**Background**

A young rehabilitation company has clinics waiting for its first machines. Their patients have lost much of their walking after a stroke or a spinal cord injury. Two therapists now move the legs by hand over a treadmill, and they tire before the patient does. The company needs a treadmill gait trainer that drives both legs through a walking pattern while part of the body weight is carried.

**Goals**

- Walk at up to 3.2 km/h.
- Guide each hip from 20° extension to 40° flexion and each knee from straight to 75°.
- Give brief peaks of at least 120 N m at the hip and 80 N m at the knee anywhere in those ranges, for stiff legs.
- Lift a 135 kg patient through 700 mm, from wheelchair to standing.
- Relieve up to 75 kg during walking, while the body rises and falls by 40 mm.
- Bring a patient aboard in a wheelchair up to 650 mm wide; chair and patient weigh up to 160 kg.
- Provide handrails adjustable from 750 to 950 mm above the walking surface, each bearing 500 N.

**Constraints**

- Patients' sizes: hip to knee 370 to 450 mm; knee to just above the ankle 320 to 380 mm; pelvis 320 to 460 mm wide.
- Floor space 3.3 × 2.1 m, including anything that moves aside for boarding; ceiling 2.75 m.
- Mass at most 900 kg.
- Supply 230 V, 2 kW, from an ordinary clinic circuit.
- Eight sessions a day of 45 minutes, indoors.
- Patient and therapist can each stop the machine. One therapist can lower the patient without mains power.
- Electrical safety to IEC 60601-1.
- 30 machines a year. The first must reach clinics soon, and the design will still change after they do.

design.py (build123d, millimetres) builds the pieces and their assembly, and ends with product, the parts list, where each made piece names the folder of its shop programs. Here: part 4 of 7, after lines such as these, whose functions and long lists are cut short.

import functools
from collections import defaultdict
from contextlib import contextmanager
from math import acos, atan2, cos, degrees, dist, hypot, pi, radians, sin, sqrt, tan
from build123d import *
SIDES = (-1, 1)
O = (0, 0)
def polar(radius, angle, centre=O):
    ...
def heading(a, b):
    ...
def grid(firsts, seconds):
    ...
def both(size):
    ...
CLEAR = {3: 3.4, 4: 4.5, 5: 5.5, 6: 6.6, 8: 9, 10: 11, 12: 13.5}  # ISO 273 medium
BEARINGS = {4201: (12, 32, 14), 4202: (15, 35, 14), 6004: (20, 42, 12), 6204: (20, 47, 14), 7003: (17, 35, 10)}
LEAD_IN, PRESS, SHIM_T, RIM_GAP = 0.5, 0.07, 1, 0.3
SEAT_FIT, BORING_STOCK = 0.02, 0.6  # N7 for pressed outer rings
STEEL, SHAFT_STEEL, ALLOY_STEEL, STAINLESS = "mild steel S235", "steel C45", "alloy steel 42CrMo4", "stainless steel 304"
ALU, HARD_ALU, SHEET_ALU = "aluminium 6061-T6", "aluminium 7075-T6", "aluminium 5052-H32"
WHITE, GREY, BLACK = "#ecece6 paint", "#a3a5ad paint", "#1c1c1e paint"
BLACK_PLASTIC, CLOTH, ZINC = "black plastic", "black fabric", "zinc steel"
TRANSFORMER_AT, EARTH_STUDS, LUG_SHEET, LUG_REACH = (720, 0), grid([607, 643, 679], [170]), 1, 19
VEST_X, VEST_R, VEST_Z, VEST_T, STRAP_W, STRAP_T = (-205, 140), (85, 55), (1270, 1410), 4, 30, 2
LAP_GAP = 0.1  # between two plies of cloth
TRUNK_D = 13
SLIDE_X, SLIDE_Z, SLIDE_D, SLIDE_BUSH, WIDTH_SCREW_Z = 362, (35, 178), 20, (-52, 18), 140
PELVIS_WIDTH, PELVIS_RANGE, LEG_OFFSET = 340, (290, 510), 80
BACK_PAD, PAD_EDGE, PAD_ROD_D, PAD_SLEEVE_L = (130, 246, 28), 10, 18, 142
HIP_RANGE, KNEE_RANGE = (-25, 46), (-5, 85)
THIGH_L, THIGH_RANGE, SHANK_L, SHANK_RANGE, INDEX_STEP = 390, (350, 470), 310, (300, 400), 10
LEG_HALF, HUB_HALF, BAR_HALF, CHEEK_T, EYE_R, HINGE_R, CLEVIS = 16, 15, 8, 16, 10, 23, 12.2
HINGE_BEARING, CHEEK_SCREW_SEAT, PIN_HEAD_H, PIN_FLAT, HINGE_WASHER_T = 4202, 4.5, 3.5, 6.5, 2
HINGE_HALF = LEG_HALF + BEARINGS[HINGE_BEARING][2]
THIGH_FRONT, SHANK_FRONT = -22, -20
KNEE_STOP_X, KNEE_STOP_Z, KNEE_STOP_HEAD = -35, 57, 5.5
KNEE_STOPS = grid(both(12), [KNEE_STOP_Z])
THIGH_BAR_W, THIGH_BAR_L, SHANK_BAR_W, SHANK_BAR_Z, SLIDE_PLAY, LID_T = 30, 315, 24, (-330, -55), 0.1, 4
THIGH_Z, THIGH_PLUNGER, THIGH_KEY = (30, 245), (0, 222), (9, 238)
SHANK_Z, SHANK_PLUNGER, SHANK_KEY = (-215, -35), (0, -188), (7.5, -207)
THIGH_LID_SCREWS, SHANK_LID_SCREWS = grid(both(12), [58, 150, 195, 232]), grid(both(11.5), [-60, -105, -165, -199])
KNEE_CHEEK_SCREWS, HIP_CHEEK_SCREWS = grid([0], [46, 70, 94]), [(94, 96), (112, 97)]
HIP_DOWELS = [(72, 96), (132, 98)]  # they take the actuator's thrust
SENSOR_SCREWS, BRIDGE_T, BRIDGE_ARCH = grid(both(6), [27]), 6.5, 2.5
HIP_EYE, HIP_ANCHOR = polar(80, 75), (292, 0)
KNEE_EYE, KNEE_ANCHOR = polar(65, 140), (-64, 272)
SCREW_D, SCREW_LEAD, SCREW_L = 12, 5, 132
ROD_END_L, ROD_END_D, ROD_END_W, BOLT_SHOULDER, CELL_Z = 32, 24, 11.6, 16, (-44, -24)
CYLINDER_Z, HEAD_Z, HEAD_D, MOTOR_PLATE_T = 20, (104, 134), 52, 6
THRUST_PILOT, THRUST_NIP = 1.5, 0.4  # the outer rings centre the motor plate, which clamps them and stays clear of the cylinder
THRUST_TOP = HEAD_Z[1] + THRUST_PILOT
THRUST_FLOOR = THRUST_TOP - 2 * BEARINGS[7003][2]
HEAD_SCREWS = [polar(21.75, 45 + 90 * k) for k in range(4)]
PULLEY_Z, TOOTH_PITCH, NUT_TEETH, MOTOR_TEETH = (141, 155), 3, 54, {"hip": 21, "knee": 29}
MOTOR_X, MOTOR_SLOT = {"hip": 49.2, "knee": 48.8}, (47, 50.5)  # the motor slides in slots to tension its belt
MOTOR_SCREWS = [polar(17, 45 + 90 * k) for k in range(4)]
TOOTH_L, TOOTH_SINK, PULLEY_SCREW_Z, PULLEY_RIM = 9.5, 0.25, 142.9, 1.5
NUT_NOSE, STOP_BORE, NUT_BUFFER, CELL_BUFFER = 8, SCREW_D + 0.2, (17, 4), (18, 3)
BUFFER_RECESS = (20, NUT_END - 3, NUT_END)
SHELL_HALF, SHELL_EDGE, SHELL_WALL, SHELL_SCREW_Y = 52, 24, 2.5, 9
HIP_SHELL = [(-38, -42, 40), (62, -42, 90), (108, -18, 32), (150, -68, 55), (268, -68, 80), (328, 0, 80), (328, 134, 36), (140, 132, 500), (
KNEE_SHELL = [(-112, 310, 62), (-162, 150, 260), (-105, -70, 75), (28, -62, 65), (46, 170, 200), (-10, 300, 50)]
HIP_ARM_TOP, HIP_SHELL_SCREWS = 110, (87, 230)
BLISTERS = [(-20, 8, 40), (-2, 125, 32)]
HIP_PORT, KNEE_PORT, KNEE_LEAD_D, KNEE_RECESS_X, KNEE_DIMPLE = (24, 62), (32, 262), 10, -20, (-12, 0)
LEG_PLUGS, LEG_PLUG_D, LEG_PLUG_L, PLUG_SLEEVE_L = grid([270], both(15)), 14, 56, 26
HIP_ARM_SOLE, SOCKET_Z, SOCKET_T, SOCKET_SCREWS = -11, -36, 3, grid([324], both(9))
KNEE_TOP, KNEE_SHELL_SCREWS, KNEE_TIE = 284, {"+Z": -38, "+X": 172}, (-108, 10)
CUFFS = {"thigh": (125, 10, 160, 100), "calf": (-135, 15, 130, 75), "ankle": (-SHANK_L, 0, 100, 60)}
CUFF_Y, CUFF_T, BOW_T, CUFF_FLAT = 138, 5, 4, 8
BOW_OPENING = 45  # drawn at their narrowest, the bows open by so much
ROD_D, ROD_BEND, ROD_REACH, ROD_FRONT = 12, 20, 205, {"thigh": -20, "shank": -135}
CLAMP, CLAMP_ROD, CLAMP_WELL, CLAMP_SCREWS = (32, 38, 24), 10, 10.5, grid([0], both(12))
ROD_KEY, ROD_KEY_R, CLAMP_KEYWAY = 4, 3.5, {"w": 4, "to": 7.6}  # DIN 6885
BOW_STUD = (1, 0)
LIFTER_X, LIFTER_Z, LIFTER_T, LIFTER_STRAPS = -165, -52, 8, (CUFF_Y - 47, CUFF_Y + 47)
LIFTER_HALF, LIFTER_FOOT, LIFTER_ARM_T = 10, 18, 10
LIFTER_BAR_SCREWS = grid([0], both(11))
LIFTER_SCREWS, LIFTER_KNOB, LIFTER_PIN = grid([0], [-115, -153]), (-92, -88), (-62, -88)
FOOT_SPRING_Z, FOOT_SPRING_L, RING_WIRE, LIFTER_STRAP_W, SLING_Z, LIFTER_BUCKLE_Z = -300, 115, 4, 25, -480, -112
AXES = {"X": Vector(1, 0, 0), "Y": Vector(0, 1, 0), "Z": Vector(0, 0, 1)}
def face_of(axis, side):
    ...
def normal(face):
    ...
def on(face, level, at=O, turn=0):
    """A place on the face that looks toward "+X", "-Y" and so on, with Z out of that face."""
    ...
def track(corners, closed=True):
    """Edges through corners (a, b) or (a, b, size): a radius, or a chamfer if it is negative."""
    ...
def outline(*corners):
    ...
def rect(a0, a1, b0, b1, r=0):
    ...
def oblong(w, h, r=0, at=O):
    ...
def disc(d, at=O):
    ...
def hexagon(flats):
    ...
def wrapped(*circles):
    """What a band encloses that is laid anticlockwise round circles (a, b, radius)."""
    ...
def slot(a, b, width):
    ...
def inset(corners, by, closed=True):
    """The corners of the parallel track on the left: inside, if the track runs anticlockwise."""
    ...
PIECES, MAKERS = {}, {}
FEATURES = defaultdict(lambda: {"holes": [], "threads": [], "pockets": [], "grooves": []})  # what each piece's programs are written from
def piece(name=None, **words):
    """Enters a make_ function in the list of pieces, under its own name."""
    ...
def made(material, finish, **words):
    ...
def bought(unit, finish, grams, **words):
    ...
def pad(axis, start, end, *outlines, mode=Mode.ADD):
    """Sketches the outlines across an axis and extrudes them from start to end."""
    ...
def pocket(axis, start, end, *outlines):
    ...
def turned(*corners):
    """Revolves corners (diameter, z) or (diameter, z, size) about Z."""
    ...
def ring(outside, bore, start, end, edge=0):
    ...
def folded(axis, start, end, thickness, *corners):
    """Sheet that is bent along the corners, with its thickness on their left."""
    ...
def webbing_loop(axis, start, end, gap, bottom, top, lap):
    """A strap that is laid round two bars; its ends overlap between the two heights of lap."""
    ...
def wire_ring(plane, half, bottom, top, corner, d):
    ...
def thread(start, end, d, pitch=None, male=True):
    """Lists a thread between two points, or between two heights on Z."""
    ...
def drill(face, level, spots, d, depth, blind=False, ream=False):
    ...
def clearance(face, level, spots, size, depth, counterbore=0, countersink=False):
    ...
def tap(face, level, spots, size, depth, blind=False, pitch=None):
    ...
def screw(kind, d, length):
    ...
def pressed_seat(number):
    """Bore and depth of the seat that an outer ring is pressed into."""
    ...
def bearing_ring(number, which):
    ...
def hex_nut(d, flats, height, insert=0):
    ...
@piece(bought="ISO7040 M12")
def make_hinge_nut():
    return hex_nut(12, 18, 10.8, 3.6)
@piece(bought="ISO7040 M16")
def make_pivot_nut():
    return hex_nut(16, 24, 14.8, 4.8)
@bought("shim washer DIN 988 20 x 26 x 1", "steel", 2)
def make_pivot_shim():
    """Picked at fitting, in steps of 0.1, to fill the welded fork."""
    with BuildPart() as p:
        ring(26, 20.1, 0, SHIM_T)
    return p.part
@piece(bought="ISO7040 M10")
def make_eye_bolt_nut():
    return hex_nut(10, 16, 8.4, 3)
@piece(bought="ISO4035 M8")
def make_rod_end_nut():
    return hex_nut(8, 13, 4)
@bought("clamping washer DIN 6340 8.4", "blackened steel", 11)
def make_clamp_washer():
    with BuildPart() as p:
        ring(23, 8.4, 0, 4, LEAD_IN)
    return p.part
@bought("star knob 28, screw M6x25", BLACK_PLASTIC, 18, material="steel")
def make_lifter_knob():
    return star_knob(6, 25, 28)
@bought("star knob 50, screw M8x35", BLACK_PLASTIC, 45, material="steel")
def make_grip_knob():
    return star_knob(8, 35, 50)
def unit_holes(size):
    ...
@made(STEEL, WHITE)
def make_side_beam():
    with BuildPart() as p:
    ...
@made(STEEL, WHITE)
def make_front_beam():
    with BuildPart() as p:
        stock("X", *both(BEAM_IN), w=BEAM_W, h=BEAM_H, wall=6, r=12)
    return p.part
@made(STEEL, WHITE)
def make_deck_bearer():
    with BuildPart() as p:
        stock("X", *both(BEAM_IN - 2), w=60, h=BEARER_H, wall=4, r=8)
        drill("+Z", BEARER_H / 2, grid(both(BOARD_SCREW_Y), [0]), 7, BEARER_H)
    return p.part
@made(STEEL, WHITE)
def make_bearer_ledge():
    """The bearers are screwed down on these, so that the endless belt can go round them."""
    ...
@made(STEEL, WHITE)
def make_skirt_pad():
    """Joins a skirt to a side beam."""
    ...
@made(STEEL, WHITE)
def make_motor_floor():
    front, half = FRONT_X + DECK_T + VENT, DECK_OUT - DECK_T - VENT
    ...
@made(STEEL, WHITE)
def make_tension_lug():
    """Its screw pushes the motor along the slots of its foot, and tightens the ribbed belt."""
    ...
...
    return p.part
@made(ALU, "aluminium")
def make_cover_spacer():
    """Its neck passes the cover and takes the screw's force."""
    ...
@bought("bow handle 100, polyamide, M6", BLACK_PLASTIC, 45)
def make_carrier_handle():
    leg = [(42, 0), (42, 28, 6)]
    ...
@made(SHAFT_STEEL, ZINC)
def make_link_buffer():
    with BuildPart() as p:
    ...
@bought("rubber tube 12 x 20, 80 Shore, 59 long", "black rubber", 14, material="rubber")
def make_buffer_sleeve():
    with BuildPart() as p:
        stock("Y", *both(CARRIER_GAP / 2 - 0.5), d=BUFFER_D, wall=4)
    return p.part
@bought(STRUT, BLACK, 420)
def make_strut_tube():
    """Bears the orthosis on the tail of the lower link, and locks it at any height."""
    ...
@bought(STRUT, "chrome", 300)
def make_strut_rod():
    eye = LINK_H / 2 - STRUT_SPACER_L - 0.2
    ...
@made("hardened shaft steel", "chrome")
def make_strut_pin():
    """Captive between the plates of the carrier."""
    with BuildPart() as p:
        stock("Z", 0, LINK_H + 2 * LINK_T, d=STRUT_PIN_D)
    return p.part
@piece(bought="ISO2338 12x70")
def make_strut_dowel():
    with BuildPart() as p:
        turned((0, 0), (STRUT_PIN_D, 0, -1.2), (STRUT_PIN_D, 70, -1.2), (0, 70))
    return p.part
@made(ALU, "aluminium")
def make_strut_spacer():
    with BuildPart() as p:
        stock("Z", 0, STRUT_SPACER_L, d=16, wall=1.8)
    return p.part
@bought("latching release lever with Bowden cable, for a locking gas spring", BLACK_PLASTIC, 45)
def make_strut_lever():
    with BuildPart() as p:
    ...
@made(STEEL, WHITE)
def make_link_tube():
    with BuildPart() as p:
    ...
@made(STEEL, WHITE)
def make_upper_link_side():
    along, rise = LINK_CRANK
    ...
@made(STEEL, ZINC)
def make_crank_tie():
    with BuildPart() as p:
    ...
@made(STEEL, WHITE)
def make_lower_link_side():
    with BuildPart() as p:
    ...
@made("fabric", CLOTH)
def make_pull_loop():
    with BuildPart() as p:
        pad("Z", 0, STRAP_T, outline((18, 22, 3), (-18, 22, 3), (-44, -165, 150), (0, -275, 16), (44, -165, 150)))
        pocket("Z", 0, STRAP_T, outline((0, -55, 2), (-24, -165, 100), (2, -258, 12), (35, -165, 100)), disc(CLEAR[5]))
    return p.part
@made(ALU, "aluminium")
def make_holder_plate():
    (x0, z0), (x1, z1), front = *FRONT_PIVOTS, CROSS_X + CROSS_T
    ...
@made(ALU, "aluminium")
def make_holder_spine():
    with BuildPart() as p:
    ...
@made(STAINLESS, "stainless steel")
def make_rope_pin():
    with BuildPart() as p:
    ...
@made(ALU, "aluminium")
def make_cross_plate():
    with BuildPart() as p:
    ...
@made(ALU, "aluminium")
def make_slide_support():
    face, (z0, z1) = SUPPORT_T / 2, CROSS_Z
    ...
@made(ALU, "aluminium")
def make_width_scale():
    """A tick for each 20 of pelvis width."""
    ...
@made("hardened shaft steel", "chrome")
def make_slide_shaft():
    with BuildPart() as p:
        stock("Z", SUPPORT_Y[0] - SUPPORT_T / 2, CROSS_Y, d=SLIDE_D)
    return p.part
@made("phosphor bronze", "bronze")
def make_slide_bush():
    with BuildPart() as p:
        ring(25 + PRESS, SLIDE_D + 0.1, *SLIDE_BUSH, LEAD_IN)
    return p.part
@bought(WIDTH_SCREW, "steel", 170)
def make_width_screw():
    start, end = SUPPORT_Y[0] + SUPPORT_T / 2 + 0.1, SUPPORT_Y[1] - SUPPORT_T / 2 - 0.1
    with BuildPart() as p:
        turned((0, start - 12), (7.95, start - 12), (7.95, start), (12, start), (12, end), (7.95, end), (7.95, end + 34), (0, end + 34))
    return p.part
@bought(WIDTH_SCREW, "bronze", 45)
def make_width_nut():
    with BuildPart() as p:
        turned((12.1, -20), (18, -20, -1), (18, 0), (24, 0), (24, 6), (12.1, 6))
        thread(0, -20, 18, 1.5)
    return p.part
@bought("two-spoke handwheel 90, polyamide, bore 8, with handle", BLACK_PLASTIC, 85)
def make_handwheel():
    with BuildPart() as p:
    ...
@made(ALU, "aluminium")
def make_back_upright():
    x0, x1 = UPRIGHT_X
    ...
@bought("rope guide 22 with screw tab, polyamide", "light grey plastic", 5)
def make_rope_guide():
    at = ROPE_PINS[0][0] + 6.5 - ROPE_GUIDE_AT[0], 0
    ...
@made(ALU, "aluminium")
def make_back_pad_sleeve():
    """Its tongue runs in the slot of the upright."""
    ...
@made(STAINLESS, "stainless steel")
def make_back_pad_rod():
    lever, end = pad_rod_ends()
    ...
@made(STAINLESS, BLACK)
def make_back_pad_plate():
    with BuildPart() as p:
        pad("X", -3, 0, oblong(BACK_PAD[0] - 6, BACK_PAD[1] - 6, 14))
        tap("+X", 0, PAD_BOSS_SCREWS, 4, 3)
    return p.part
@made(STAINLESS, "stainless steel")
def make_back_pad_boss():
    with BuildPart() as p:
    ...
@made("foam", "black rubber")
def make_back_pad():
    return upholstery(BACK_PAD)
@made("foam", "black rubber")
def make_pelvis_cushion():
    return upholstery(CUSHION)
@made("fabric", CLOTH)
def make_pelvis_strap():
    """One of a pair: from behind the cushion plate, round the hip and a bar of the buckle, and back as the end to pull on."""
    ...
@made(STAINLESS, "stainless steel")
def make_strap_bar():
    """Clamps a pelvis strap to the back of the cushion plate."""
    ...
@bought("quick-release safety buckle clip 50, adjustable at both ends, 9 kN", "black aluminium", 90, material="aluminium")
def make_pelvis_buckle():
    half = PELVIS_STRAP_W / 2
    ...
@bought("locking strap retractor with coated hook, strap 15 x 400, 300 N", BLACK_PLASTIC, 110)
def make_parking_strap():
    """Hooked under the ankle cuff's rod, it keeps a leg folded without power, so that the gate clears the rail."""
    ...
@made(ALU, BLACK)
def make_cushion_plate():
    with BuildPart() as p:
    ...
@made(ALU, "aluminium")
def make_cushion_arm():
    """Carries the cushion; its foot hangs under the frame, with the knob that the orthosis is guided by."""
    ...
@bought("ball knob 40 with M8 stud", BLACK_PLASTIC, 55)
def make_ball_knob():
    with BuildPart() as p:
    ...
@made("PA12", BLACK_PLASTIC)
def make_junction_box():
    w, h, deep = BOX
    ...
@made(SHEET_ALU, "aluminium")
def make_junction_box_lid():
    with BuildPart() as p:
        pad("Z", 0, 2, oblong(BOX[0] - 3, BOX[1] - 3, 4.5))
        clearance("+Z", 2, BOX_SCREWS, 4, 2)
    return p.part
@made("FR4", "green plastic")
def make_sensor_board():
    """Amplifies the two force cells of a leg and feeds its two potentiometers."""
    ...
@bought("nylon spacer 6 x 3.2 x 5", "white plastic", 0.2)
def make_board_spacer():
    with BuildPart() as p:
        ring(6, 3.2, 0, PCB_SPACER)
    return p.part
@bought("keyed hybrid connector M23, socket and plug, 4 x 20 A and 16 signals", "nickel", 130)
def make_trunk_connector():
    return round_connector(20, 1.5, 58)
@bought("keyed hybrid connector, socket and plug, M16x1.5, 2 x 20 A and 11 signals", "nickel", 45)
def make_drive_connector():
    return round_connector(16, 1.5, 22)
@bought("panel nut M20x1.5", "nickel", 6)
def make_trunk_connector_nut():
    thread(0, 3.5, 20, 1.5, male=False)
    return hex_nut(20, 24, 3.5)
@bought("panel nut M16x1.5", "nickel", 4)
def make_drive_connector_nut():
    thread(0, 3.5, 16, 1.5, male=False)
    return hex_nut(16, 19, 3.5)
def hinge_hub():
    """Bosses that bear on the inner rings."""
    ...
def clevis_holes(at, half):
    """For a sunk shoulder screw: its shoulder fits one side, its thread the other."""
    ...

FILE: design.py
@made(HARD_ALU, "aluminium")
def make_hip_arm():
    x = HIP_ANCHOR[0]
    beam = [(58, HIP_ARM_TOP, 4), (58, 84, 4), (150, 82, 60), (x - 11, 40, 12), (x - 11, HIP_ARM_SOLE, EYE_R), (340, HIP_ARM_SOLE, 10)]
    carriage = [(386, 14, 6), (386, 198, 6), (338, 198, 6), (338, HIP_ARM_TOP, 9)]
    with BuildPart() as p:
        pad("Y", *both(LEG_HALF), outline(*beam, *carriage))
        pocket("Y", *both(LEG_HALF), outline((200, 92, 9), (310, 52, 9), (368, 62, 9), (368, 92, 9)))
        pocket("Z", HIP_ARM_SOLE, 16, slot((x - 30, 0), (x + 14, 0), CLEVIS))
        drill("+Y", LEG_HALF, grid([SLIDE_X], SLIDE_Z), 25, 2 * LEG_HALF, ream=True)
        tap("+Y", LEG_HALF, [(SLIDE_X, WIDTH_SCREW_Z)], 18, 2 * LEG_HALF, pitch=1.5)
        tap("+Y", LEG_HALF, HIP_CHEEK_SCREWS, 6, 2 * LEG_HALF)
        drill("+Y", LEG_HALF, HIP_DOWELS, 8, 2 * LEG_HALF, ream=True)
        clevis_holes(HIP_ANCHOR, LEG_HALF)
        tap("+Z", HIP_ARM_TOP, grid(HIP_SHELL_SCREWS, both(SHELL_SCREW_Y)), 4, 9, blind=True)
        tap("-Z", HIP_ARM_SOLE, SOCKET_SCREWS, 4, 9, blind=True)
    return p.part


def cheek(shape, screws, side=1):
    """A side of a hinge fork: it holds one bearing, from within."""
    seat, _ = pressed_seat(HINGE_BEARING)
    face, outer = face_of("Y", side), side * (LEG_HALF + CHEEK_T)
    pad("Y", side * LEG_HALF, outer, shape)
    pocket("Y", 0, side * HINGE_HALF, disc(seat))
    pocket("Y", 0, outer, disc(29))
    clearance(face, outer, screws, 6, CHEEK_T, counterbore=CHEEK_T - CHEEK_SCREW_SEAT)
    return face, outer


def hip_cheek(side):
    with BuildPart() as p:
        face, outer = cheek(wrapped((0, 0, HINGE_R), (*HIP_DOWELS[1], 11), (*HIP_DOWELS[0], 11)), HIP_CHEEK_SCREWS, side)
        drill(face, outer, HIP_DOWELS, 8, CHEEK_T, ream=True)
        tap(face, outer, [polar(x, -45, polar(z, 45)) for x, z in SENSOR_SCREWS], 3, 7, blind=True)
    return p.part


@made(HARD_ALU, "aluminium")
def make_left_hip_cheek():
    return hip_cheek(-1)


@made(HARD_ALU, "aluminium")
def make_right_hip_cheek():
    return hip_cheek(1)


@made(HARD_ALU, "aluminium")
def make_knee_cheek():
    with BuildPart() as p:
        face, outer = cheek(wrapped((0, 0, HINGE_R), (*KNEE_CHEEK_SCREWS[-1], 11)), KNEE_CHEEK_SCREWS)
        tap(face, outer, SENSOR_SCREWS, 3, 7, blind=True)
    return p.part


@piece(bought="ISO2338 8x50")
def make_hip_dowel():
    with BuildPart() as p:
        turned(O, (8, 0, -0.8), (8, 50, -0.8), (0, 50))
    return p.part


@made(SHAFT_STEEL, "steel")
def make_hinge_pin():
    """A socket holds its head against the nut, and a set screw on its flat locks it to the link."""
    grip = 2 * HINGE_HALF
    with BuildPart() as p:
        nose = [(0, -grip - 18), (12, -grip - 18, -1.2), (12, -grip - 3), (9.4, -grip - 3), (9.4, 0.5 - grip)]
        turned(*nose, (14.99, 0.5 - grip, -LEAD_IN), (14.99, 0), (21, 0), (21, PIN_HEAD_H, -LEAD_IN), (0, PIN_HEAD_H))
        pocket("Z", -0.3, PIN_HEAD_H, disc(24) - hexagon(18))
        pocket("X", PIN_FLAT, 10, oblong(20, 12, at=(0, -HINGE_HALF)))
        thread(-grip - 18, -grip - 3, 12)
        drill("+Z", PIN_HEAD_H, [O], 6.1, 10, blind=True)
    return p.part


@bought("small washer ISO 7092 M12, 300 HV", "steel", 3)
def make_hinge_washer():
    with BuildPart() as p:
        ring(20, 13, 0, HINGE_WASHER_T)
    return p.part


@made(ALU, "aluminium")
def make_sensor_bridge():
    with BuildPart() as p:
        pad("Z", 0, BRIDGE_T, rect(-11, 11, -11, 33, 4))
        pocket("Z", 0, BRIDGE_ARCH, rect(-12, 12, -12, 16))
        tap("+Z", BRIDGE_T, [O], 10, BRIDGE_T - BRIDGE_ARCH, pitch=0.75)
        clearance("+Z", BRIDGE_T, SENSOR_SCREWS, 3, BRIDGE_T)
    return p.part


POTENTIOMETER = "conductive plastic potentiometer 22 mm, 5 kOhm, 5 V"


@bought(POTENTIOMETER, "#27508c plastic", 15)
def make_angle_sensor():
    with BuildPart() as p:
        turned((6.1, -4), (10, -4), (10, 0), (22, 0), (22, 10, -1), (0, 10), (0, 6), (6.1, 6))
        thread(0, -4, 10, 0.75)
    return p.part


@bought(POTENTIOMETER, "steel", 4)
def make_angle_sensor_shaft():
    with BuildPart() as p:
        pad("Z", -13, 6, disc(6))
    return p.part


def index_row(key, plunger, shifts):
    """The groove for the stop screw and the holes for the plunger; shifts are the heights of the slide at its two ends."""
    pocket("Y", -BAR_HALF, 3 - BAR_HALF, slot(*((key[0], key[1] + shift) for shift in shifts), 4.2))
    drill("-Y", -BAR_HALF, grid([0], [plunger[1] + z for z in range(min(shifts), max(shifts) + 1, INDEX_STEP)]), 5.1, 2 * BAR_HALF)


@made(HARD_ALU, "aluminium")
def make_thigh_bar():
    with BuildPart() as p:
        pad("Y", *both(BAR_HALF), rect(*both(THIGH_BAR_W / 2), -THIGH_BAR_L, 0, 3))
        pad("Y", *both(HUB_HALF), wrapped((0, -22, THIGH_BAR_W / 2), (0, 0, THIGH_BAR_W / 2)), wrapped((0, 0, THIGH_BAR_W / 2), (*HIP_EYE, EYE_R)))
        hinge_hub()
        pocket("X", 0, 40, slot((0, 60), (0, 100), CLEVIS))
        index_row(THIGH_KEY, THIGH_PLUNGER, [-length for length in THIGH_RANGE])
        drill("-Y", -LEG_HALF, [O], 15, 2 * LEG_HALF, ream=True)
        clevis_holes(HIP_EYE, HUB_HALF)
        tap("-X", -THIGH_BAR_W / 2, [O], 5, 9)
    return p.part


def slide_holes(half, rear, plunger, key, clamp_z, lid_screws):
    wall = half - BAR_HALF - SLIDE_PLAY
    for side in SIDES:
        tap(face_of("Y", side), side * half, [plunger], 10, wall, pitch=1)
        tap(face_of("Y", side), side * half, [(x, clamp_z + z) for x, z in CLAMP_SCREWS], 5, wall)
    tap("-Y", -half, [key], 4, wall)
    tap("+X", rear, lid_screws, 3, 7, blind=True)


@made(HARD_ALU, "aluminium")
def make_thigh_slide():
    (z0, z1), rear, (x, z) = THIGH_Z, THIGH_BAR_W / 2 + SLIDE_PLAY, KNEE_ANCHOR
    eye = [(x - 11, KNEE_TOP, EYE_R), (x - 11, z - 11, EYE_R), (x + 20, z - 11, 5.5), (x + 20, 225, 20)]
    bracket = [(THIGH_FRONT, z1, 5.5), (THIGH_FRONT, KNEE_TOP, 4), *eye, (THIGH_FRONT, 195, 20)]
    with BuildPart() as p:
        pad("Y", *both(LEG_HALF), outline((THIGH_FRONT, z0 + 18), (-6, z0), (rear, z0), (rear, z1), *bracket))
        pocket("X", -rear, rear, rect(*both(BAR_HALF + SLIDE_PLAY), 0, 300))
        pocket("X", x - 12, x + 15, rect(*both(CLEVIS / 2), 250, 300))
        clevis_holes(KNEE_ANCHOR, LEG_HALF)
        slide_holes(LEG_HALF, rear, THIGH_PLUNGER, THIGH_KEY, CUFFS["thigh"][0], THIGH_LID_SCREWS)
        for side in SIDES:
            tap(face_of("Y", side), side * LEG_HALF, KNEE_CHEEK_SCREWS, 6, LEG_HALF - BAR_HALF - SLIDE_PLAY)
        tap("+Z", KNEE_TOP, grid([KNEE_SHELL_SCREWS["+Z"]], both(SHELL_SCREW_Y)), 4, 9, blind=True)
        tap("-X", THIGH_FRONT, KNEE_STOPS, 5, 14, blind=True)
    return p.part


@bought("stop screw M5x20 with polyurethane cap", ZINC, 4, material="steel")
def make_knee_stop():
    with BuildPart() as p:
        turned((0, -20), (5, -20, -0.6), (5, 0), (7.6, 0), (7.6, KNEE_STOP_HEAD, 1), (0, KNEE_STOP_HEAD))
        pad("Z", 0, 3.5, hexagon(8))
        thread(0, -20, 5)
    return p.part


@piece(bought="ISO4035 M5")
def make_knee_stop_nut():
    return hex_nut(5, 8, 2.5)


def knee_heel(z):
    """A point of the shank's heel, which lies flat on the stops at the end of the knee's range."""
    return polar(hypot(KNEE_STOP_X, z), heading(O, (KNEE_STOP_X, z)) - KNEE_RANGE[0])


@made(HARD_ALU, "aluminium")
def make_shank_slide():
    (z0, z1), rear = SHANK_Z, SHANK_BAR_W / 2 + SLIDE_PLAY
    with BuildPart() as p:
        lever = [polar(reach, 50, polar(EYE_R, heading(O, KNEE_EYE), KNEE_EYE)) for reach in (EYE_R + 3.5, -EYE_R)]
        heel = [(*knee_heel(KNEE_STOP_Z - 7.5), 8.5), (*knee_heel(KNEE_STOP_Z + 5.5), 2)]
        head = [(rear, -25, 20), (17, -10, 15), (17, 17, 16), (-4.7, 17, 10), *heel, (*lever[0], 9), (*lever[1], 9), (SHANK_FRONT, 3.7, 12)]
        pad("Y", *both(HUB_HALF), outline((SHANK_FRONT, z0), (rear, z0), *head))
        hinge_hub()
        pocket("X", -rear, 20, rect(*both(BAR_HALF + SLIDE_PLAY), z0 - 10, z1, 6.5))
        pocket("X", -70, -27, rect(*both(CLEVIS / 2), 0, 70))
        drill("-Y", -LEG_HALF, [O], 15, 2 * LEG_HALF, ream=True)
        clevis_holes(KNEE_EYE, HUB_HALF)
        slide_holes(HUB_HALF, rear, SHANK_PLUNGER, SHANK_KEY, CUFFS["calf"][0], SHANK_LID_SCREWS)
        tap("-X", SHANK_FRONT, LIFTER_SCREWS, 6, -SHANK_FRONT - rear)
        tap("+X", 17, [O], 5, 11)
    return p.part


@made(HARD_ALU, "aluminium")
def make_shank_bar():
    with BuildPart() as p:
        pad("Y", *both(BAR_HALF), rect(*both(SHANK_BAR_W / 2), *SHANK_BAR_Z, 3))
        index_row(SHANK_KEY, SHANK_PLUNGER, [length - SHANK_L for length in SHANK_RANGE])
        tap("-Y", -BAR_HALF, [(x, z - SHANK_L) for x, z in CLAMP_SCREWS], 5, 2 * BAR_HALF)
    return p.part


@bought("self-adhesive rubber bumper 15 x 3", "black rubber", 1, material="rubber")
def make_ankle_bumper():
    with BuildPart() as p:
        turned(O, (15, 0), (15, 3, 2), (0, 3))
    return p.part


@made(ALU, "aluminium")
def make_thigh_slide_lid():
    with BuildPart() as p:
        pad("X", 0, LID_T, rect(*both(LEG_HALF), THIGH_Z[0] + 15, THIGH_Z[1], 2))
        clearance("+X", LID_T, THIGH_LID_SCREWS, 3, LID_T)
        tap("+X", LID_T, grid(both(SHELL_SCREW_Y), [KNEE_SHELL_SCREWS["+X"]]), 4, LID_T)
    return p.part


@made(ALU, "aluminium")
def make_shank_slide_lid():
    with BuildPart() as p:
        pad("X", 0, LID_T, rect(*both(HUB_HALF), SHANK_Z[0], SHANK_Z[1] - 5, 2))
        clearance("+X", LID_T, SHANK_LID_SCREWS, 3, LID_T)
    return p.part


PLUNGER = "sprung index plunger M10x1, pin 5"


@bought(PLUNGER, "stainless steel", 10)
def make_plunger_body():
    with BuildPart() as p:
        ring(10, 5.1, -6, 0)
        pad("Z", 0, 14, hexagon(12) - disc(5.1))
        thread(0, -6, 10, 1)
    return p.part


@bought(PLUNGER, BLACK_PLASTIC, 10, material="steel")
def make_plunger_pin():
    with BuildPart() as p:
        turned((0, -13), (5, -13, -LEAD_IN), (5, 14), (14, 14), (14, 20), (22, 23), (22, 30, 3), (0, 30))
    return p.part


# ---------------------------------------------------------------- Actuators


@made(HARD_ALU, "aluminium")
def make_guide_cylinder():
    z0, z1, seat = HEAD_Z[0], HEAD_Z[1] - THRUST_NIP, BEARINGS[7003][1]
    with BuildPart() as p:
        bore = [(seat, z1, -LEAD_IN), (seat, THRUST_FLOOR), (30, THRUST_FLOOR), (30, z0 + 3), (0, z0 + 3)]
        turned((0, CYLINDER_Z), (22, CYLINDER_Z, -2), (22, z0 - 4), (34, z0 - 4, -1), (34, z0), (HEAD_D, z0, -LEAD_IN), (HEAD_D, z1, -LEAD_IN), *bore)
        drill("+Z", z0 + 3, [O], 14, 67, blind=True)
        tap("-Z", CYLINDER_Z, [O], 8, 13, blind=True)
        clearance("+Z", z1, HEAD_SCREWS, 4, z1 - z0)
    return p.part


def motor_slots(spots, width):
    return [slot(*((x + along, y) for along in MOTOR_SLOT), width) for x, y in spots]


@made(HARD_ALU, "aluminium")
def make_motor_plate():
    with BuildPart() as p:
        pad("Z", 0, MOTOR_PLATE_T, wrapped((0, 0, HEAD_D / 2), (sum(MOTOR_SLOT) / 2, 0, 23.5)))
        pocket("Z", 0, MOTOR_PLATE_T, disc(30), *motor_slots([O], 15.1), *motor_slots(MOTOR_SCREWS, 3.7))
        pocket("Z", MOTOR_PLATE_T - 2, MOTOR_PLATE_T, *motor_slots(MOTOR_SCREWS, 6.4))
        pocket("Z", 0, THRUST_PILOT, disc(BEARINGS[7003][1] + SEAT_FIT))
        tap("+Z", MOTOR_PLATE_T, HEAD_SCREWS, 4, MOTOR_PLATE_T)
    return p.part


def tip_diameter(teeth):
    return round(teeth * TOOTH_PITCH / pi - 0.76, 1)  # HTD 3M


def tooth_gaps(teeth, start, end):
    root = tip_diameter(teeth) / 2 - TOOTH_SINK
    pocket("Z", start, end, *(slot(polar(root, 360 * k / teeth), polar(root + 2, 360 * k / teeth), 2) for k in range(teeth)))


@made(HARD_ALU, "aluminium")
def make_nut_pulley():
    """Hollow spindle: the ball nut screws into its toothed head, and the buffer bulges into the recess behind the thread."""
    (z0, z1), shoulder, tail = PULLEY_Z, THRUST_TOP, THRUST_FLOOR
    with BuildPart() as p:
        head = [(22, shoulder), (22, z0), (tip_diameter(NUT_TEETH), z0), (tip_diameter(NUT_TEETH), z1), (0, z1)]
        turned((0, tail - 6), (17, tail - 6, -0.7), (17, shoulder), *head)
        tooth_gaps(NUT_TEETH, z1 - TOOTH_L, z1)
        thread(tail - 6, tail, 17, 1)
        drill("+Z", z1, [O], 13.5, z1 - tail + 6)
        tap("+Z", z1, [O], 18, 9, blind=True, pitch=1)
        pocket("Z", *BUFFER_RECESS[1:], disc(BUFFER_RECESS[0]))
    return p.part


def motor_pulley(joint):
    teeth, (z0, z1) = MOTOR_TEETH[joint], PULLEY_Z
    tip, foot, rim = tip_diameter(teeth), z0 - 0.4, z1 - TOOTH_L - 0.3
    with BuildPart() as p:
        turned((6, foot), (tip + 2 * PULLEY_RIM, foot), (tip + 2 * PULLEY_RIM, rim), (tip, rim), (tip, z1), (6, z1))
        tooth_gaps(teeth, z1 - TOOTH_L, z1)
        tap("+X", tip / 2 + PULLEY_RIM, [(0, PULLEY_SCREW_Z)], 3, tip / 2 + PULLEY_RIM - 2)
    return p.part


@made(STAINLESS, "stainless steel")
def make_belt_flange():
    """Clamped under the ball nut; the belt runs between it and the motor pulley's rim."""
    with BuildPart() as p:
        pad("Z", 0, SHIM_T, disc(54))
        pocket("Z", 0, SHIM_T, disc(18.3))
    return p.part


@made(HARD_ALU, "aluminium")
def make_hip_motor_pulley():
    return motor_pulley("hip")


@made(HARD_ALU, "aluminium")
def make_knee_motor_pulley():
    return motor_pulley("knee")


def toothed_belt(joint):
    wheels = (0, 0, tip_diameter(NUT_TEETH) / 2), (MOTOR_X[joint], 0, tip_diameter(MOTOR_TEETH[joint]) / 2)
    return endless_belt("Z", PULLEY_Z[1] - 9.2, PULLEY_Z[1] - 0.2, 1.2, *wheels)


@bought("toothed belt HTD 216-3M-9", "black rubber", 5, material="rubber")
def make_hip_belt():
    return toothed_belt("hip")


@bought("toothed belt HTD 225-3M-9", "black rubber", 5, material="rubber")
def make_knee_belt():
    return toothed_belt("knee")


@bought("bearing lock nut KM3, M17x1", "blackened steel", 13)
def make_lock_nut():
    with BuildPart() as p:
        turned((17, 0), (22, 0), (28, 1.5), (28, 5), (17, 5))
        pocket("Z", 0, 5, *(oblong(4, 4, at=polar(14, 90 * k)) for k in range(4)))
        thread(0, 5, 17, 1, male=False)
    return p.part


SERVO = "brushed DC servo motor 40 mm, 48 V 150 W, with encoder and keyed plug"
BALL_SCREW = "ball screw 12 x 5 with machined ends, nose-threaded nut and wipers"
NEEDLE_BEARING = "drawn cup needle bearing HK1210 with inner ring 8 x 12 x 12, static rating 6.2 kN"


@bought(SERVO, BLACK, 370)
def make_servo_motor():
    with BuildPart() as p:
        turned((0, -88), (30, -88, 2), (30, -71), (40, -71, -1), (40, 0, -LEAD_IN), (14.97, 0), (14.97, 2), (6.1, 2), (6.1, -6), (27, -6), (27, -64), (0, -64))
        tap("+Z", 0, MOTOR_SCREWS, 3, 7)
    return p.part


@bought(SERVO, "copper", 130)
def make_servo_rotor():
    with BuildPart() as p:
        turned((0, -63.9), (26, -63.9), (26, -6.1), (6, -6.1), (6, 21), (0, 21))
        pocket("Z", 5, 21, rect(2.5, 4, -3, 3))
    return p.part


@bought(BALL_SCREW, "steel", 105)
def make_ball_screw():
    turns = [[(SCREW_D, z - 1.2), (SCREW_D - 2, z), (SCREW_D, z + 1.2)] for z in range(4 - SCREW_L, -4, SCREW_LEAD)]
    with BuildPart() as p:
        turned((0, -SCREW_L), (SCREW_D, -SCREW_L, -LEAD_IN), *sum(turns, []), (SCREW_D, 0), (8, 0), (8, 8, -0.6), (0, 8))
        thread(0, 8, 8)
        tap("-Z", -SCREW_L, [O], 8, 14)
    return p.part


@bought(BALL_SCREW, "steel", 60)
def make_ball_nut():
    with BuildPart() as p:
        turned((SCREW_D + 0.1, -NUT_NOSE), (18, -NUT_NOSE, -0.6), (18, 0), (24, 0), (24, 22, -1), (SCREW_D + 0.1, 22))
        thread(0, -NUT_NOSE, 18, 1)
    return p.part


def buffer_ring(d, thickness):
    with BuildPart() as p:
        ring(d, STOP_BORE, 0, thickness)
    return p.part


@bought("polyurethane washer for M12, 17 x 4, 90 Shore", "black rubber", 0.5, material="rubber")
def make_nut_buffer():
    return buffer_ring(*NUT_BUFFER)


@bought("polyurethane washer for M12, 18 x 3, 90 Shore", "black rubber", 0.5, material="rubber")
def make_cell_buffer():
    return buffer_ring(*CELL_BUFFER)


@made("spring steel", "blackened steel")
def make_stop_washer():
    """Takes the head on the screw's end, and spreads its force over the buffer."""
    with BuildPart() as p:
        pad("Z", 0, SHIM_T, disc(NUT_BUFFER[0] - 0.2))
        pocket("Z", 0, SHIM_T, disc(STOP_BORE))
    return p.part


@bought("in-line force cell 5 kN, M8, 350 Ohm bridge, 5 V", "stainless steel", 42)
def make_force_cell():
    with BuildPart() as p:
        turned((0, CELL_Z[0]), (22, CELL_Z[0], -2), (22, CELL_Z[1], -3), (0, CELL_Z[1]))
        for side, level in zip(SIDES, CELL_Z):
            tap(face_of("Z", side), level, [O], 8, 9)
    return p.part


@made(ALLOY_STEEL, "blackened steel")
def make_rod_end():
    """A rigid eye: it turns about its bolt only, and so keeps screw and cylinder from twisting."""
    d = ROD_END_D
    with BuildPart() as p:
        turned((0, -12), (11, -12), (d, -5), (d, 5), (13, 11), (8, 11), (8, ROD_END_L, -0.8), (0, ROD_END_L))
        for side in SIDES:
            pocket("Y", side * ROD_END_W / 2, side * d / 2, oblong(d, d))
        thread(14, ROD_END_L, 8)
        drill("+Y", ROD_END_W / 2, [O], 16, ROD_END_W, ream=True)
    return p.part


@bought(NEEDLE_BEARING, "steel", 5)
def make_rod_end_bearing():
    with BuildPart() as p:
        ring(16 + SEAT_FIT, 12.06, *both(5), 0.3)
    return p.part


@bought(NEEDLE_BEARING, "steel", 6)
def make_rod_end_ring():
    with BuildPart() as p:
        ring(12, 8, *both(6))
    return p.part


@bought("shoulder screw 8 x 16, M6", "blackened steel", 13)
def make_actuator_bolt():
    return shoulder_screw(7.98, 6, BOLT_SHOULDER, 9)


# ---------------------------------------------------------------- Drive shells


def pillow(corners, less):
    """Half a drive shell on +Y: its side outline with a full round edge; with less, the room inside."""
    body = Solid.extrude(Plane.XZ.offset(less) * outline(*inset(corners, less)), (0, SHELL_HALF, 0))
    return body.fillet(SHELL_EDGE - less, body.edges().group_by(Axis.Y)[-1])


def blister(radius, less):
    return Solid.revolve(Plane.XZ * outline(O, (radius - 2 * less, 0), (radius - 12 - less, 14 - less, 16), (0, 14 - less)), 360, Axis.Z)


def shell_boss(corners, face, level, at, seat):
    """A boss from the wall down to the metal at level, with a well for the screw's head."""
    way = normal(face).dot(AXES[face[1]])
    add((on(face, level, at) * Solid.make_cylinder(6.5, 45)) & pillow(corners, SHELL_WALL / 2))
    pocket(face[1], level + way * seat, level + way * 50, disc(8.6, at))
    pocket(face[1], level, level + way * seat, disc(CLEAR[4], at))


@functools.cache
def hip_shell():
    with BuildPart() as p:
        add(pillow(HIP_SHELL, 0))
        add(pillow(HIP_SHELL, SHELL_WALL), mode=Mode.SUBTRACT)
        for x in HIP_SHELL_SCREWS:
            shell_boss(HIP_SHELL, "+Z", HIP_ARM_TOP, (x, SHELL_SCREW_Y), 8)
        pocket("Y", -1, LEG_HALF + 1, rect(-60, 42, -60, 0), rect(300, 340, -20, HIP_ARM_TOP + 2))
        pocket("Z", -70, -30, slot(*LEG_PLUGS, LEG_PLUG_D + 2))
        pocket("X", -40, -20, slot((-5, HIP_PORT[1]), HIP_PORT, KNEE_LEAD_D + 2))
    return p.part


@functools.cache
def knee_shell(outer):
    recess = [(KNEE_RECESS_X - wall, 60, 203 - wall, 320, 14 + wall) for wall in (0, SHELL_WALL)]
    rod_z = CUFFS["thigh"][0]
    with BuildPart() as p:
        add(pillow(KNEE_SHELL, 0))
        if outer:
            add([on("+Y", SHELL_HALF - 8, at) * blister(r, 0) for *at, r in BLISTERS])
        with BuildPart(mode=Mode.SUBTRACT):
            add(pillow(KNEE_SHELL, SHELL_WALL))
            if outer:
                add([on("+Y", SHELL_HALF - 8, at) * blister(r, SHELL_WALL) for *at, r in BLISTERS])
            pocket("Y", -5, 60, rect(*recess[1]))
        pocket("Y", -5, 60, rect(*recess[0]))
        shell_boss(KNEE_SHELL, "+Z", KNEE_TOP, (KNEE_SHELL_SCREWS["+Z"], SHELL_SCREW_Y), 8)
        shell_boss(KNEE_SHELL, "+X", THIGH_BAR_W / 2 + SLIDE_PLAY + LID_T, (SHELL_SCREW_Y, KNEE_SHELL_SCREWS["+X"]), 12.5)
        shell_boss(KNEE_SHELL, "-X", KNEE_TIE[0], (SHELL_SCREW_Y, KNEE_TIE[1]), 12)
        pocket("Y", -1, LEG_HALF + 1, rect(-30, 60, -80, 22), rect(-26, 21, 195, KNEE_TOP + 1))
        if outer:
            pocket("X", KNEE_RECESS_X - 2 * SHELL_WALL, KNEE_RECESS_X, slot((0, KNEE_PORT[1]), KNEE_PORT, KNEE_LEAD_D + 2))
            pocket("X", 15, 50, slot((-5, rod_z), (LEG_HALF + CLAMP_ROD, rod_z), ROD_D + 2))
            pocket("Y", 30, 60, disc(8, (0, rod_z)))
            add(on("+Y", SHELL_HALF + 5, KNEE_DIMPLE) * Solid.make_cone(5, 11, 2), mode=Mode.SUBTRACT)
    return p.part


def mirrored(shape):
    with BuildPart() as p:
        add(shape.mirror(Plane.XZ))
    return p.part


@made("PA12", WHITE)
def make_right_hip_shell():
    return hip_shell()


@made("PA12", WHITE)
def make_left_hip_shell():
    return mirrored(hip_shell())


@made("PA12", WHITE)
def make_right_outer_knee_shell():
    return knee_shell(True)


@made("PA12", WHITE)
def make_left_outer_knee_shell():
    return mirrored(knee_shell(True))


@made("PA12", WHITE)
def make_left_inner_knee_shell():
    return knee_shell(False)


@made("PA12", WHITE)
def make_right_inner_knee_shell():
    return mirrored(knee_shell(False))


@made(ALU, "aluminium")
def make_shell_tie():
    """Joins the two knee shells behind their seam."""
    with BuildPart() as p:
        pad("X", 0, 5, oblong(32, 14, 3))
        tap("-X", 0, grid(both(SHELL_SCREW_Y), [0]), 4, 5)
    return p.part


@made("foam", CLOTH)
def make_hip_pad():
    with BuildPart() as p:
        pad("Z", 0, LEG_OFFSET - SHELL_HALF, oblong(170, 70, 30))
        fillet(p.edges().group_by(Axis.Z)[-1], PAD_EDGE)
    return p.part


@made(SHEET_ALU, "aluminium")
def make_socket_bracket():
    """Carries both sockets on the hip arm, so that the shells bear nothing and come off alone."""
    sole = HIP_ARM_SOLE - SOCKET_T
    with BuildPart() as p:
        folded("Y", *both(26), SOCKET_T, (258, SOCKET_Z), (286, SOCKET_Z, 6), (304, sole, 3), (332, sole))
        for side in SIDES:
            pocket("Y", side * (LEG_HALF - 1), side * 26, rect(281, 340, SOCKET_Z, 0))
        drill("-Z", SOCKET_Z, LEG_PLUGS, LEG_PLUG_D + 0.25, SOCKET_T)
        clearance("-Z", sole, SOCKET_SCREWS, 4, SOCKET_T)
    return p.part


LEG_CONNECTOR = "keyed push-pull connector, flanged panel socket M14x1 and plug with bend relief, 2 x 20 A and 11 signals"


@bought(LEG_CONNECTOR, "#a8281e plastic", 2)
def make_plug_sleeve():
    with BuildPart() as p:
        turned(O, (LEG_PLUG_D - 1, 0), (9, PLUG_SLEEVE_L), (0, PLUG_SLEEVE_L))
    return p.part


@bought(LEG_CONNECTOR, "nickel", 33)
def make_leg_plug():
    d, tail = LEG_PLUG_D, LEG_PLUG_L
    plug = [(d, tail - 22), (12, tail - 21), (d, tail - 20), (d, tail, -LEAD_IN), (0, tail)]
    with BuildPart() as p:
        turned((0, -8), (d, -8, -LEAD_IN), (d, 0), (18, 0), (18, 1.5), (d, 1.5), *plug)
        thread(0, -8, d, 1)
    return p.part


@bought("panel nut M14x1", "nickel", 2)
def make_leg_plug_nut():
    thread(0, 3, LEG_PLUG_D, 1, male=False)
    return hex_nut(LEG_PLUG_D, 17, 3)


@bought("cable tie 4 x 100", "white plastic", 0.4, flexible=True)
def make_cable_tie():
    """Drawn tight round the two trunk cables, so that it bites into their sheaths."""
    cores = grid(both(TRUNK_D / 2), [0])
    with BuildPart() as p:
        pad("Z", *both(2), slot(*cores, TRUNK_D + 1.6) - slot(*cores, TRUNK_D - 0.8))
        pad("Z", *both(3), rect(TRUNK_D + 0.5, TRUNK_D + 4.5, *both(3)))
    return p.part


# ---------------------------------------------------------------- Cuffs and foot lifters


def clamp_block():
    w, h, top = CLAMP
    pad("Z", 0, top, oblong(w, h, 3))
    drill("+X", w / 2, [(0, CLAMP_ROD)], ROD_D + 0.1, w)
    pocket("X", *both(w / 2), rect(0, CLAMP_KEYWAY["to"], CLAMP_ROD - ROD_KEY / 2, CLAMP_ROD + ROD_KEY / 2))
    tap("+Z", top, [O], 6, top - CLAMP_ROD - ROD_D / 2 + 1)


@made(ALU, "aluminium")
def make_rod_clamp():
    with BuildPart() as p:
        clamp_block()
        clearance("+Z", CLAMP[2], CLAMP_SCREWS, 5, CLAMP[2], counterbore=CLAMP_WELL)
    return p.part


@made(ALU, "aluminium")
def make_cuff_clamp():
    with BuildPart() as p:
        clamp_block()
        tap("-Z", 0, CLAMP_SCREWS, 4, 10, blind=True)
    return p.part


@bought("parallel key DIN 6885 B 4 x 4 x 32, stainless", "stainless steel", 4)
def make_clamp_key():
    """Bonded in its clamp; the rod slides on it and cannot turn."""
    with BuildPart() as p:
        pad("X", *both(CLAMP[0] / 2), oblong(ROD_KEY, ROD_KEY, at=(CLAMP_KEYWAY["to"] - ROD_KEY / 2, CLAMP_ROD)))
    return p.part


@bought("rod wiper ring 12 x 19 x 4, polyurethane", "#a8281e plastic", 1)
def make_rod_wiper():
    with BuildPart() as p:
        turned((ROD_D + 0.1, 0), (19, 0), (19, 4, -1.5), (ROD_D + 0.1, 4))
    return p.part


def rod_rear(cuff):
    _, ahead, d, _ = CUFFS[cuff]
    return d / 2 - ahead + 2 * BOW_T + CLAMP_ROD


def cuff_rod(cuff, front):
    with BuildPart() as p:
        with BuildSketch(Plane.YZ.offset(front)):
            Circle(ROD_D / 2)
        sweep(path=Wire(track([(front, 0), (rod_rear(cuff), 0, ROD_BEND), (rod_rear(cuff), ROD_REACH)], closed=False)))
        keyways = [(front - 3, 0), (rod_rear(cuff) - ROD_BEND - 4, 0)], [(rod_rear(cuff), ROD_REACH + 3), (rod_rear(cuff), 4 * ROD_BEND)]
        pocket("Z", ROD_KEY_R, ROD_D / 2, *(slot(*ends, ROD_KEY + 0.05) for ends in keyways))
    return p.part


@made(ALLOY_STEEL, "nickel")
def make_thigh_cuff_rod():
    return cuff_rod("thigh", ROD_FRONT["thigh"])


@made(ALLOY_STEEL, "nickel")
def make_shank_cuff_rod():
    return cuff_rod("calf", ROD_FRONT["shank"])


def cuff_bow(cuff):
    """The outer half of a cuff's shell."""
    _, _, d, width = CUFFS[cuff]
    r = d / 2 + BOW_T
    with BuildPart() as p:
        folded("Z", *both(width / 2 - 10), BOW_T, (-5, -r), (r, -r, r - CUFF_FLAT), (r, CUFF_FLAT))
        clearance("-X", d / 2, CLAMP_SCREWS, 4, BOW_T, countersink=True)
        if cuff != "thigh":
            drill("-Y", -r, [BOW_STUD], 4, BOW_T, ream=True)
    return p.part


def cuff_wing(cuff):
    """The inner half: its slotted tongue is clamped between bow and cuff clamp, at the width of the leg."""
    _, _, d, width = CUFFS[cuff]
    r = d / 2 + BOW_T
    with BuildPart() as p:
        folded("Z", *both(width / 2 - 10), BOW_T, (r + BOW_T, -BOW_OPENING - CUFF_FLAT), (r + BOW_T, r, r - CUFF_FLAT), (-5, r))
        pocket("X", r, r + BOW_T, *(slot((y - BOW_OPENING, z), (y, z), CLEAR[4]) for y, z in CLAMP_SCREWS))
        if cuff != "thigh":
            drill("+Y", r, [BOW_STUD], 4, BOW_T, ream=True)
    return p.part


def cuff_band(cuff):
    """A hook-and-loop flap laps the whole front half; a key reaches the bow's screws through two holes."""
    _, _, d, width = CUFFS[cuff]
    r, bend, ply = d / 2, d / 2 - CUFF_FLAT, CUFF_T + LAP_GAP
    tongue = [(-CUFF_FLAT, r - ply), (-r, r - ply, bend - ply), (-r, -r, bend)]
    flap = [(-r - ply, r, bend), (-r - ply, -r - ply, bend + ply), (-6, -r - ply)]
    with BuildPart() as p:
        folded("Z", *both(width / 2), CUFF_T, *tongue, (r, -r, bend), (r, r, bend), *flap)
        pocket("X", r - CUFF_T, r, *(disc(6, at) for at in CLAMP_SCREWS))
    return p.part


@made(SHEET_ALU, BLACK)
def make_thigh_bow():
    return cuff_bow("thigh")


@made(SHEET_ALU, BLACK)
def make_calf_bow():
    return cuff_bow("calf")


@made(SHEET_ALU, BLACK)
def make_ankle_bow():
    return cuff_bow("ankle")


@made(SHEET_ALU, BLACK)
def make_thigh_wing():
    return cuff_wing("thigh")


@made(SHEET_ALU, BLACK)
def make_calf_wing():
    return cuff_wing("calf")


@made(SHEET_ALU, BLACK)
def make_ankle_wing():
    return cuff_wing("ankle")


@bought("round-head grooved stud ISO 8746 4 x 4", "stainless steel", 1)
def make_bow_stud():
    with BuildPart() as p:
        turned((0, -BOW_T), (4 + PRESS, -BOW_T, -LEAD_IN), (4 + PRESS, 0), (9, 0), (9, 2, 1.8), (0, 2))
    return p.part


@made("fabric", CLOTH)
def make_thigh_cuff():
    return cuff_band("thigh")


@made("fabric", CLOTH)
def make_calf_cuff():
    return cuff_band("calf")


@made("fabric", CLOTH)
def make_ankle_cuff():
    return cuff_band("ankle")


@made(ALU, "aluminium")
def make_lifter_bracket():
    back, front = SHANK_FRONT, SHANK_FRONT - LIFTER_FOOT
    with BuildPart() as p:
        pad("Y", *both(LIFTER_HALF), outline((back, -163), (back, -76), (-106, -76, 6), (-106, -100, 6), (front, -100, 8.5), (front, -163, 3)))
        tap("+Y", LIFTER_HALF, [LIFTER_KNOB, LIFTER_PIN], 6, 2 * LIFTER_HALF)
        clearance("-X", front, LIFTER_SCREWS, 6, LIFTER_FOOT)
    return p.part


@made(ALU, "aluminium")
def make_lifter_arm():
    x, top = LIFTER_X, LIFTER_Z + 19
    with BuildPart() as p:
        pad("Y", *both(LIFTER_ARM_T / 2), outline((-48, -100, 4), (-48, -76, 4), (x + 20, -76, 10), (x + 20, top, 4), (x, top), (x, -100, 18)))
        clearance("+Y", LIFTER_ARM_T / 2, [LIFTER_KNOB, LIFTER_PIN], 6, LIFTER_ARM_T)
        tap("-X", x, [(y, LIFTER_Z + z) for y, z in LIFTER_BAR_SCREWS], 5, 14, blind=True)
    return p.part


@made(HARD_ALU, "aluminium")
def make_lifter_bar():
    with BuildPart() as p:
        pad("Z", 0, LIFTER_T, rect(0, LIFTER_STRAPS[1] + 35, *both(12), 3), oblong(18, 38, 3))
        pocket("Z", 0, LIFTER_T, slot((35, 0), (LIFTER_STRAPS[1] + 25, 0), 8))
        clearance("+Z", LIFTER_T, LIFTER_BAR_SCREWS, 5, LIFTER_T)
    return p.part


@made("fabric", CLOTH)
def make_lifter_strap():
    """Its ends overlap in the cam buckle."""
    lap = [LIFTER_BUCKLE_Z + z for z in both(45)]
    with BuildPart() as p:
        webbing_loop("Y", *both(LIFTER_STRAP_W / 2), LIFTER_T, FOOT_SPRING_Z + (LIFTER_T - RING_WIRE) / 2, LIFTER_Z + 12, lap)
    return p.part


@made("fabric", CLOTH)
def make_lifter_strap_tail():
    """The free end, by which the strap is pulled through its buckle."""
    x, top = -LIFTER_T / 2 - STRAP_T, LIFTER_BUCKLE_Z - 16
    with BuildPart() as p:
        folded("Y", *both(LIFTER_STRAP_W / 2), STRAP_T, (x - 45, top - 150), (x, top - 30, 30), (x, top))
    return p.part


@bought("cam buckle clip 25, acetal", BLACK_PLASTIC, 8)
def make_strap_buckle():
    front, rear = -LIFTER_T / 2 - STRAP_T, LIFTER_T / 2 + 2 * STRAP_T + LAP_GAP
    with BuildPart() as p:
        pad("Z", -15, 15, rect(front - 3, rear + 3, *both(LIFTER_STRAP_W / 2 + 3), 3))
        pocket("Z", -15, 15, rect(front, rear, *both(LIFTER_STRAP_W / 2)))
    return p.part


@bought("stainless extension spring 20 x 2 x 75, 1.2 N/mm, with webbing ring and webbing clip", "stainless steel", 60)
def make_foot_spring():
    coils = [[(17, z - 2), (20, z - 1), (20, z + 1)] for z in range(22 - FOOT_SPRING_L, -20, 4)]
    with BuildPart() as p:
        turned((15, 20 - FOOT_SPRING_L), *sum(coils, []), (17, -19), (15, -19))
        wire_ring(Plane.YZ, LIFTER_STRAP_W / 2 + 4, -18, 0, 4, RING_WIRE)
        pad("Z", -FOOT_SPRING_L, 20.5 - FOOT_SPRING_L, oblong(LIFTER_STRAP_W + 3, STRAP_T + 3, 1))
        pocket("Z", -FOOT_SPRING_L, 17 - FOOT_SPRING_L, oblong(LIFTER_STRAP_W, STRAP_T))
    return p.part


@made("fabric", CLOTH)
def make_forefoot_sling():
    half, top = (LIFTER_STRAPS[1] - LIFTER_STRAPS[0] + STRAP_T) / 2, FOOT_SPRING_Z - FOOT_SPRING_L + 16
    with BuildPart() as p:
        folded("X", *both(22), STRAP_T, (-half, top), (-half, SLING_Z, 28), (half, SLING_Z, 28), (half, top))
        for side in SIDES:
            shoulder = [(LIFTER_STRAP_W / 2, top), (LIFTER_STRAP_W / 2, top - 22), (22, top - 45), (22, top)]
            pocket("Y", -half, half, outline(*((side * x, z) for x, z in shoulder)))
    return p.part


# ---------------------------------------------------------------- Assembly: places, joins, joints and order

PLACES, BODIES = defaultdict(list), defaultdict(list)
JOINS, JOINTS, STOPS, LOOPS, COUPLES, SPRINGS, DRIVES, CABLES = ([] for _ in range(8))
BENCHES = [[]]
FRAMES = {}

class Body:
    """What moves as one, with the frame in which its pieces are placed."""

    def __init__(self, name, frame=Pos()):
        self.name, self.frame = name, frame
        FRAMES.setdefault(name, self)

    def within(self, place):
        return Body(self.name, self.frame * place)

    def point(self, *at):
        return list((self.frame * Pos(*at)).position)

    def way(self, way):
        return list((self.frame * Pos(normal(way) if isinstance(way, str) else Vector(way))).position - self.frame.position)

    def put(self, make, place=Pos(), way=None, step=None, **joins):
        """Adds a copy. It comes along its own Z, from way, "with" the last copy, or as the words in step say."""
        PLACES[make.title].append(self.frame * place)
        copy = f"{make.title}-{len(PLACES[make.title])}"
        BODIES[self.name].append(copy)
        for kind, others in joins.items():
            JOINS.extend([copy, other, kind] for other in ([others] if isinstance(others, str) else others))
        if way == "with":
            BENCHES[-1][-1]["put"].append(copy)
        else:
            BENCHES[-1].append({"put": [copy], **(step or {"from": self.way(way) if way else self.within(place).way("+Z")})})
        return copy

    def each(self, make, face, level, spots, step=None, **joins):
        return [self.put(make, on(face, level, at), "with" if k else None, step, **joins) for k, at in enumerate(spots)]

    def path(self, *moves):
        return {"path": [self.way(move) for move in moves]}

    def joint(self, kind, name, body, at=(0, 0, 0), axis="+Z", **words):
        JOINTS.append({"name": name, "type": kind, "on": self.name, "moves": body.name, "at": body.point(*at), "axis": body.way(axis), **words})

    def unit(self, make, size, place, wall, length):
        """A boxed unit, screwed on from behind its wall."""
        self.put(make, place)
        self.within(place).each(screw("Button", 4, length), "-Z", -wall, unit_holes(size))

    def via(self, at, way):
        return [self.name, self.point(*at), self.way(way)]

    def marks(self, *points):
        return [(self.name, Vector(self.point(*at))) for at in points]


@contextmanager
def bench(name, way):
    """What is put within is built aside, and then comes from way, or along a path, as one."""
    BENCHES.append([])
    yield
    steps = BENCHES.pop()
    BENCHES[-1] += [{"group": name, "steps": steps}, {"put": ["@" + name], **(way if isinstance(way, dict) else {"from": list(way)})}]


def fit_bearing(number, housing, shaft, place, way=None, seat=()):
    """Both rings of a bearing; place is in the housing's frame."""
    housing.put(bearing_ring(number, "outer"), place, way, press=seat)
    Body(shaft.name, housing.frame).put(bearing_ring(number, "inner"), place, "with")


def stops(low, high=None):
    """The pairs of copies that end the last joint's range."""
    STOPS.extend({"joint": JOINTS[-1]["name"], "at": at, "between": list(pair)} for at, pair in zip(JOINTS[-1]["range"], (low, high or low)))


def about(limits, drawn):
    return [limit - drawn for limit in limits]


def cable(d, finish, *through):
    CABLES.append({"d": d, "finish": finish, "through": list(through)})


def lead(d, finish, marks, bend=None):
    """A cable from mark to mark; each bend begins so far before its corner."""
    through = []
    for k, ((first, a), (second, b)) in enumerate(zip(marks, marks[1:])):
        way, reach = (b - a).normalized(), min(bend or 5 * d, 0.5 * (b - a).length)
        for name, point in ((first, a + way * reach * (k > 0)), (second, b - way * reach * (k < len(marks) - 2))):
            if not through or dist(through[-1][1], tuple(point)) > 1:
                through.append([name, list(point), list(way)])
    cable(d, finish, *through)

def copies(title):
    return [place * MAKERS[title]() for place in PLACES[title]]


def listed_threads(title):
    """The shop knows the threads of the parts in its own catalogue."""
    threads = FEATURES[title]["threads"]
    return {"threads": threads} if threads and not PIECES[title].get("bought", "").startswith("ISO") else {}


@functools.cache
def box_corners(title):
    box = MAKERS[title]().bounding_box(optimal=False)
    return [Pos(x, y, z) for x in (box.min.X, box.max.X) for y in (box.min.Y, box.max.Y) for z in (box.min.Z, box.max.Z)]


def set_travels(steps):
    """Lets each step come from as far away as its pieces are long; gives the corners of all that the steps put."""
    corners, groups = [], {}
    for step in steps:
        if "group" in step:
            groups["@" + step["group"]] = set_travels(step["steps"])
        for copy in step.get("put", ()):
            title, _, number = copy.rpartition("-")
            box = groups.get(copy) or [(PLACES[title][int(number) - 1] * corner).position for corner in box_corners(title)]
            corners += box
            if "from" in step:
                along = [corner.dot(Vector(step["from"]).normalized()) for corner in box]
                step["travel"] = max(step.get("travel", 0), round(max(along) - min(along)) + 2)
    return corners


def as_tree(joints, body="frame"):
    return [found for joint in joints if joint["on"] == body for found in (joint, *as_tree(joints, joint["moves"]))]


THREADED = {"in_place": "threaded"}
UP = (0, 0, 1)


def fit_earth_stud(stud, step=None):
    for k, make in enumerate((make_earth_lock_washer, make_earth_lug, screw("Cap", 6, 12))):
        stud.put(make, Pos(0, 0, k * LUG_SHEET), step=step)


def earthing_screws(body, face, level, spots):
    """Their toothed washers bite through the paint of a cover."""
    body.each(make_earth_lock_washer, face, level, spots)
    for at in spots:
        body.put(screw("Button", 6, 10), on(face, level, at) * Pos(0, 0, LUG_SHEET))
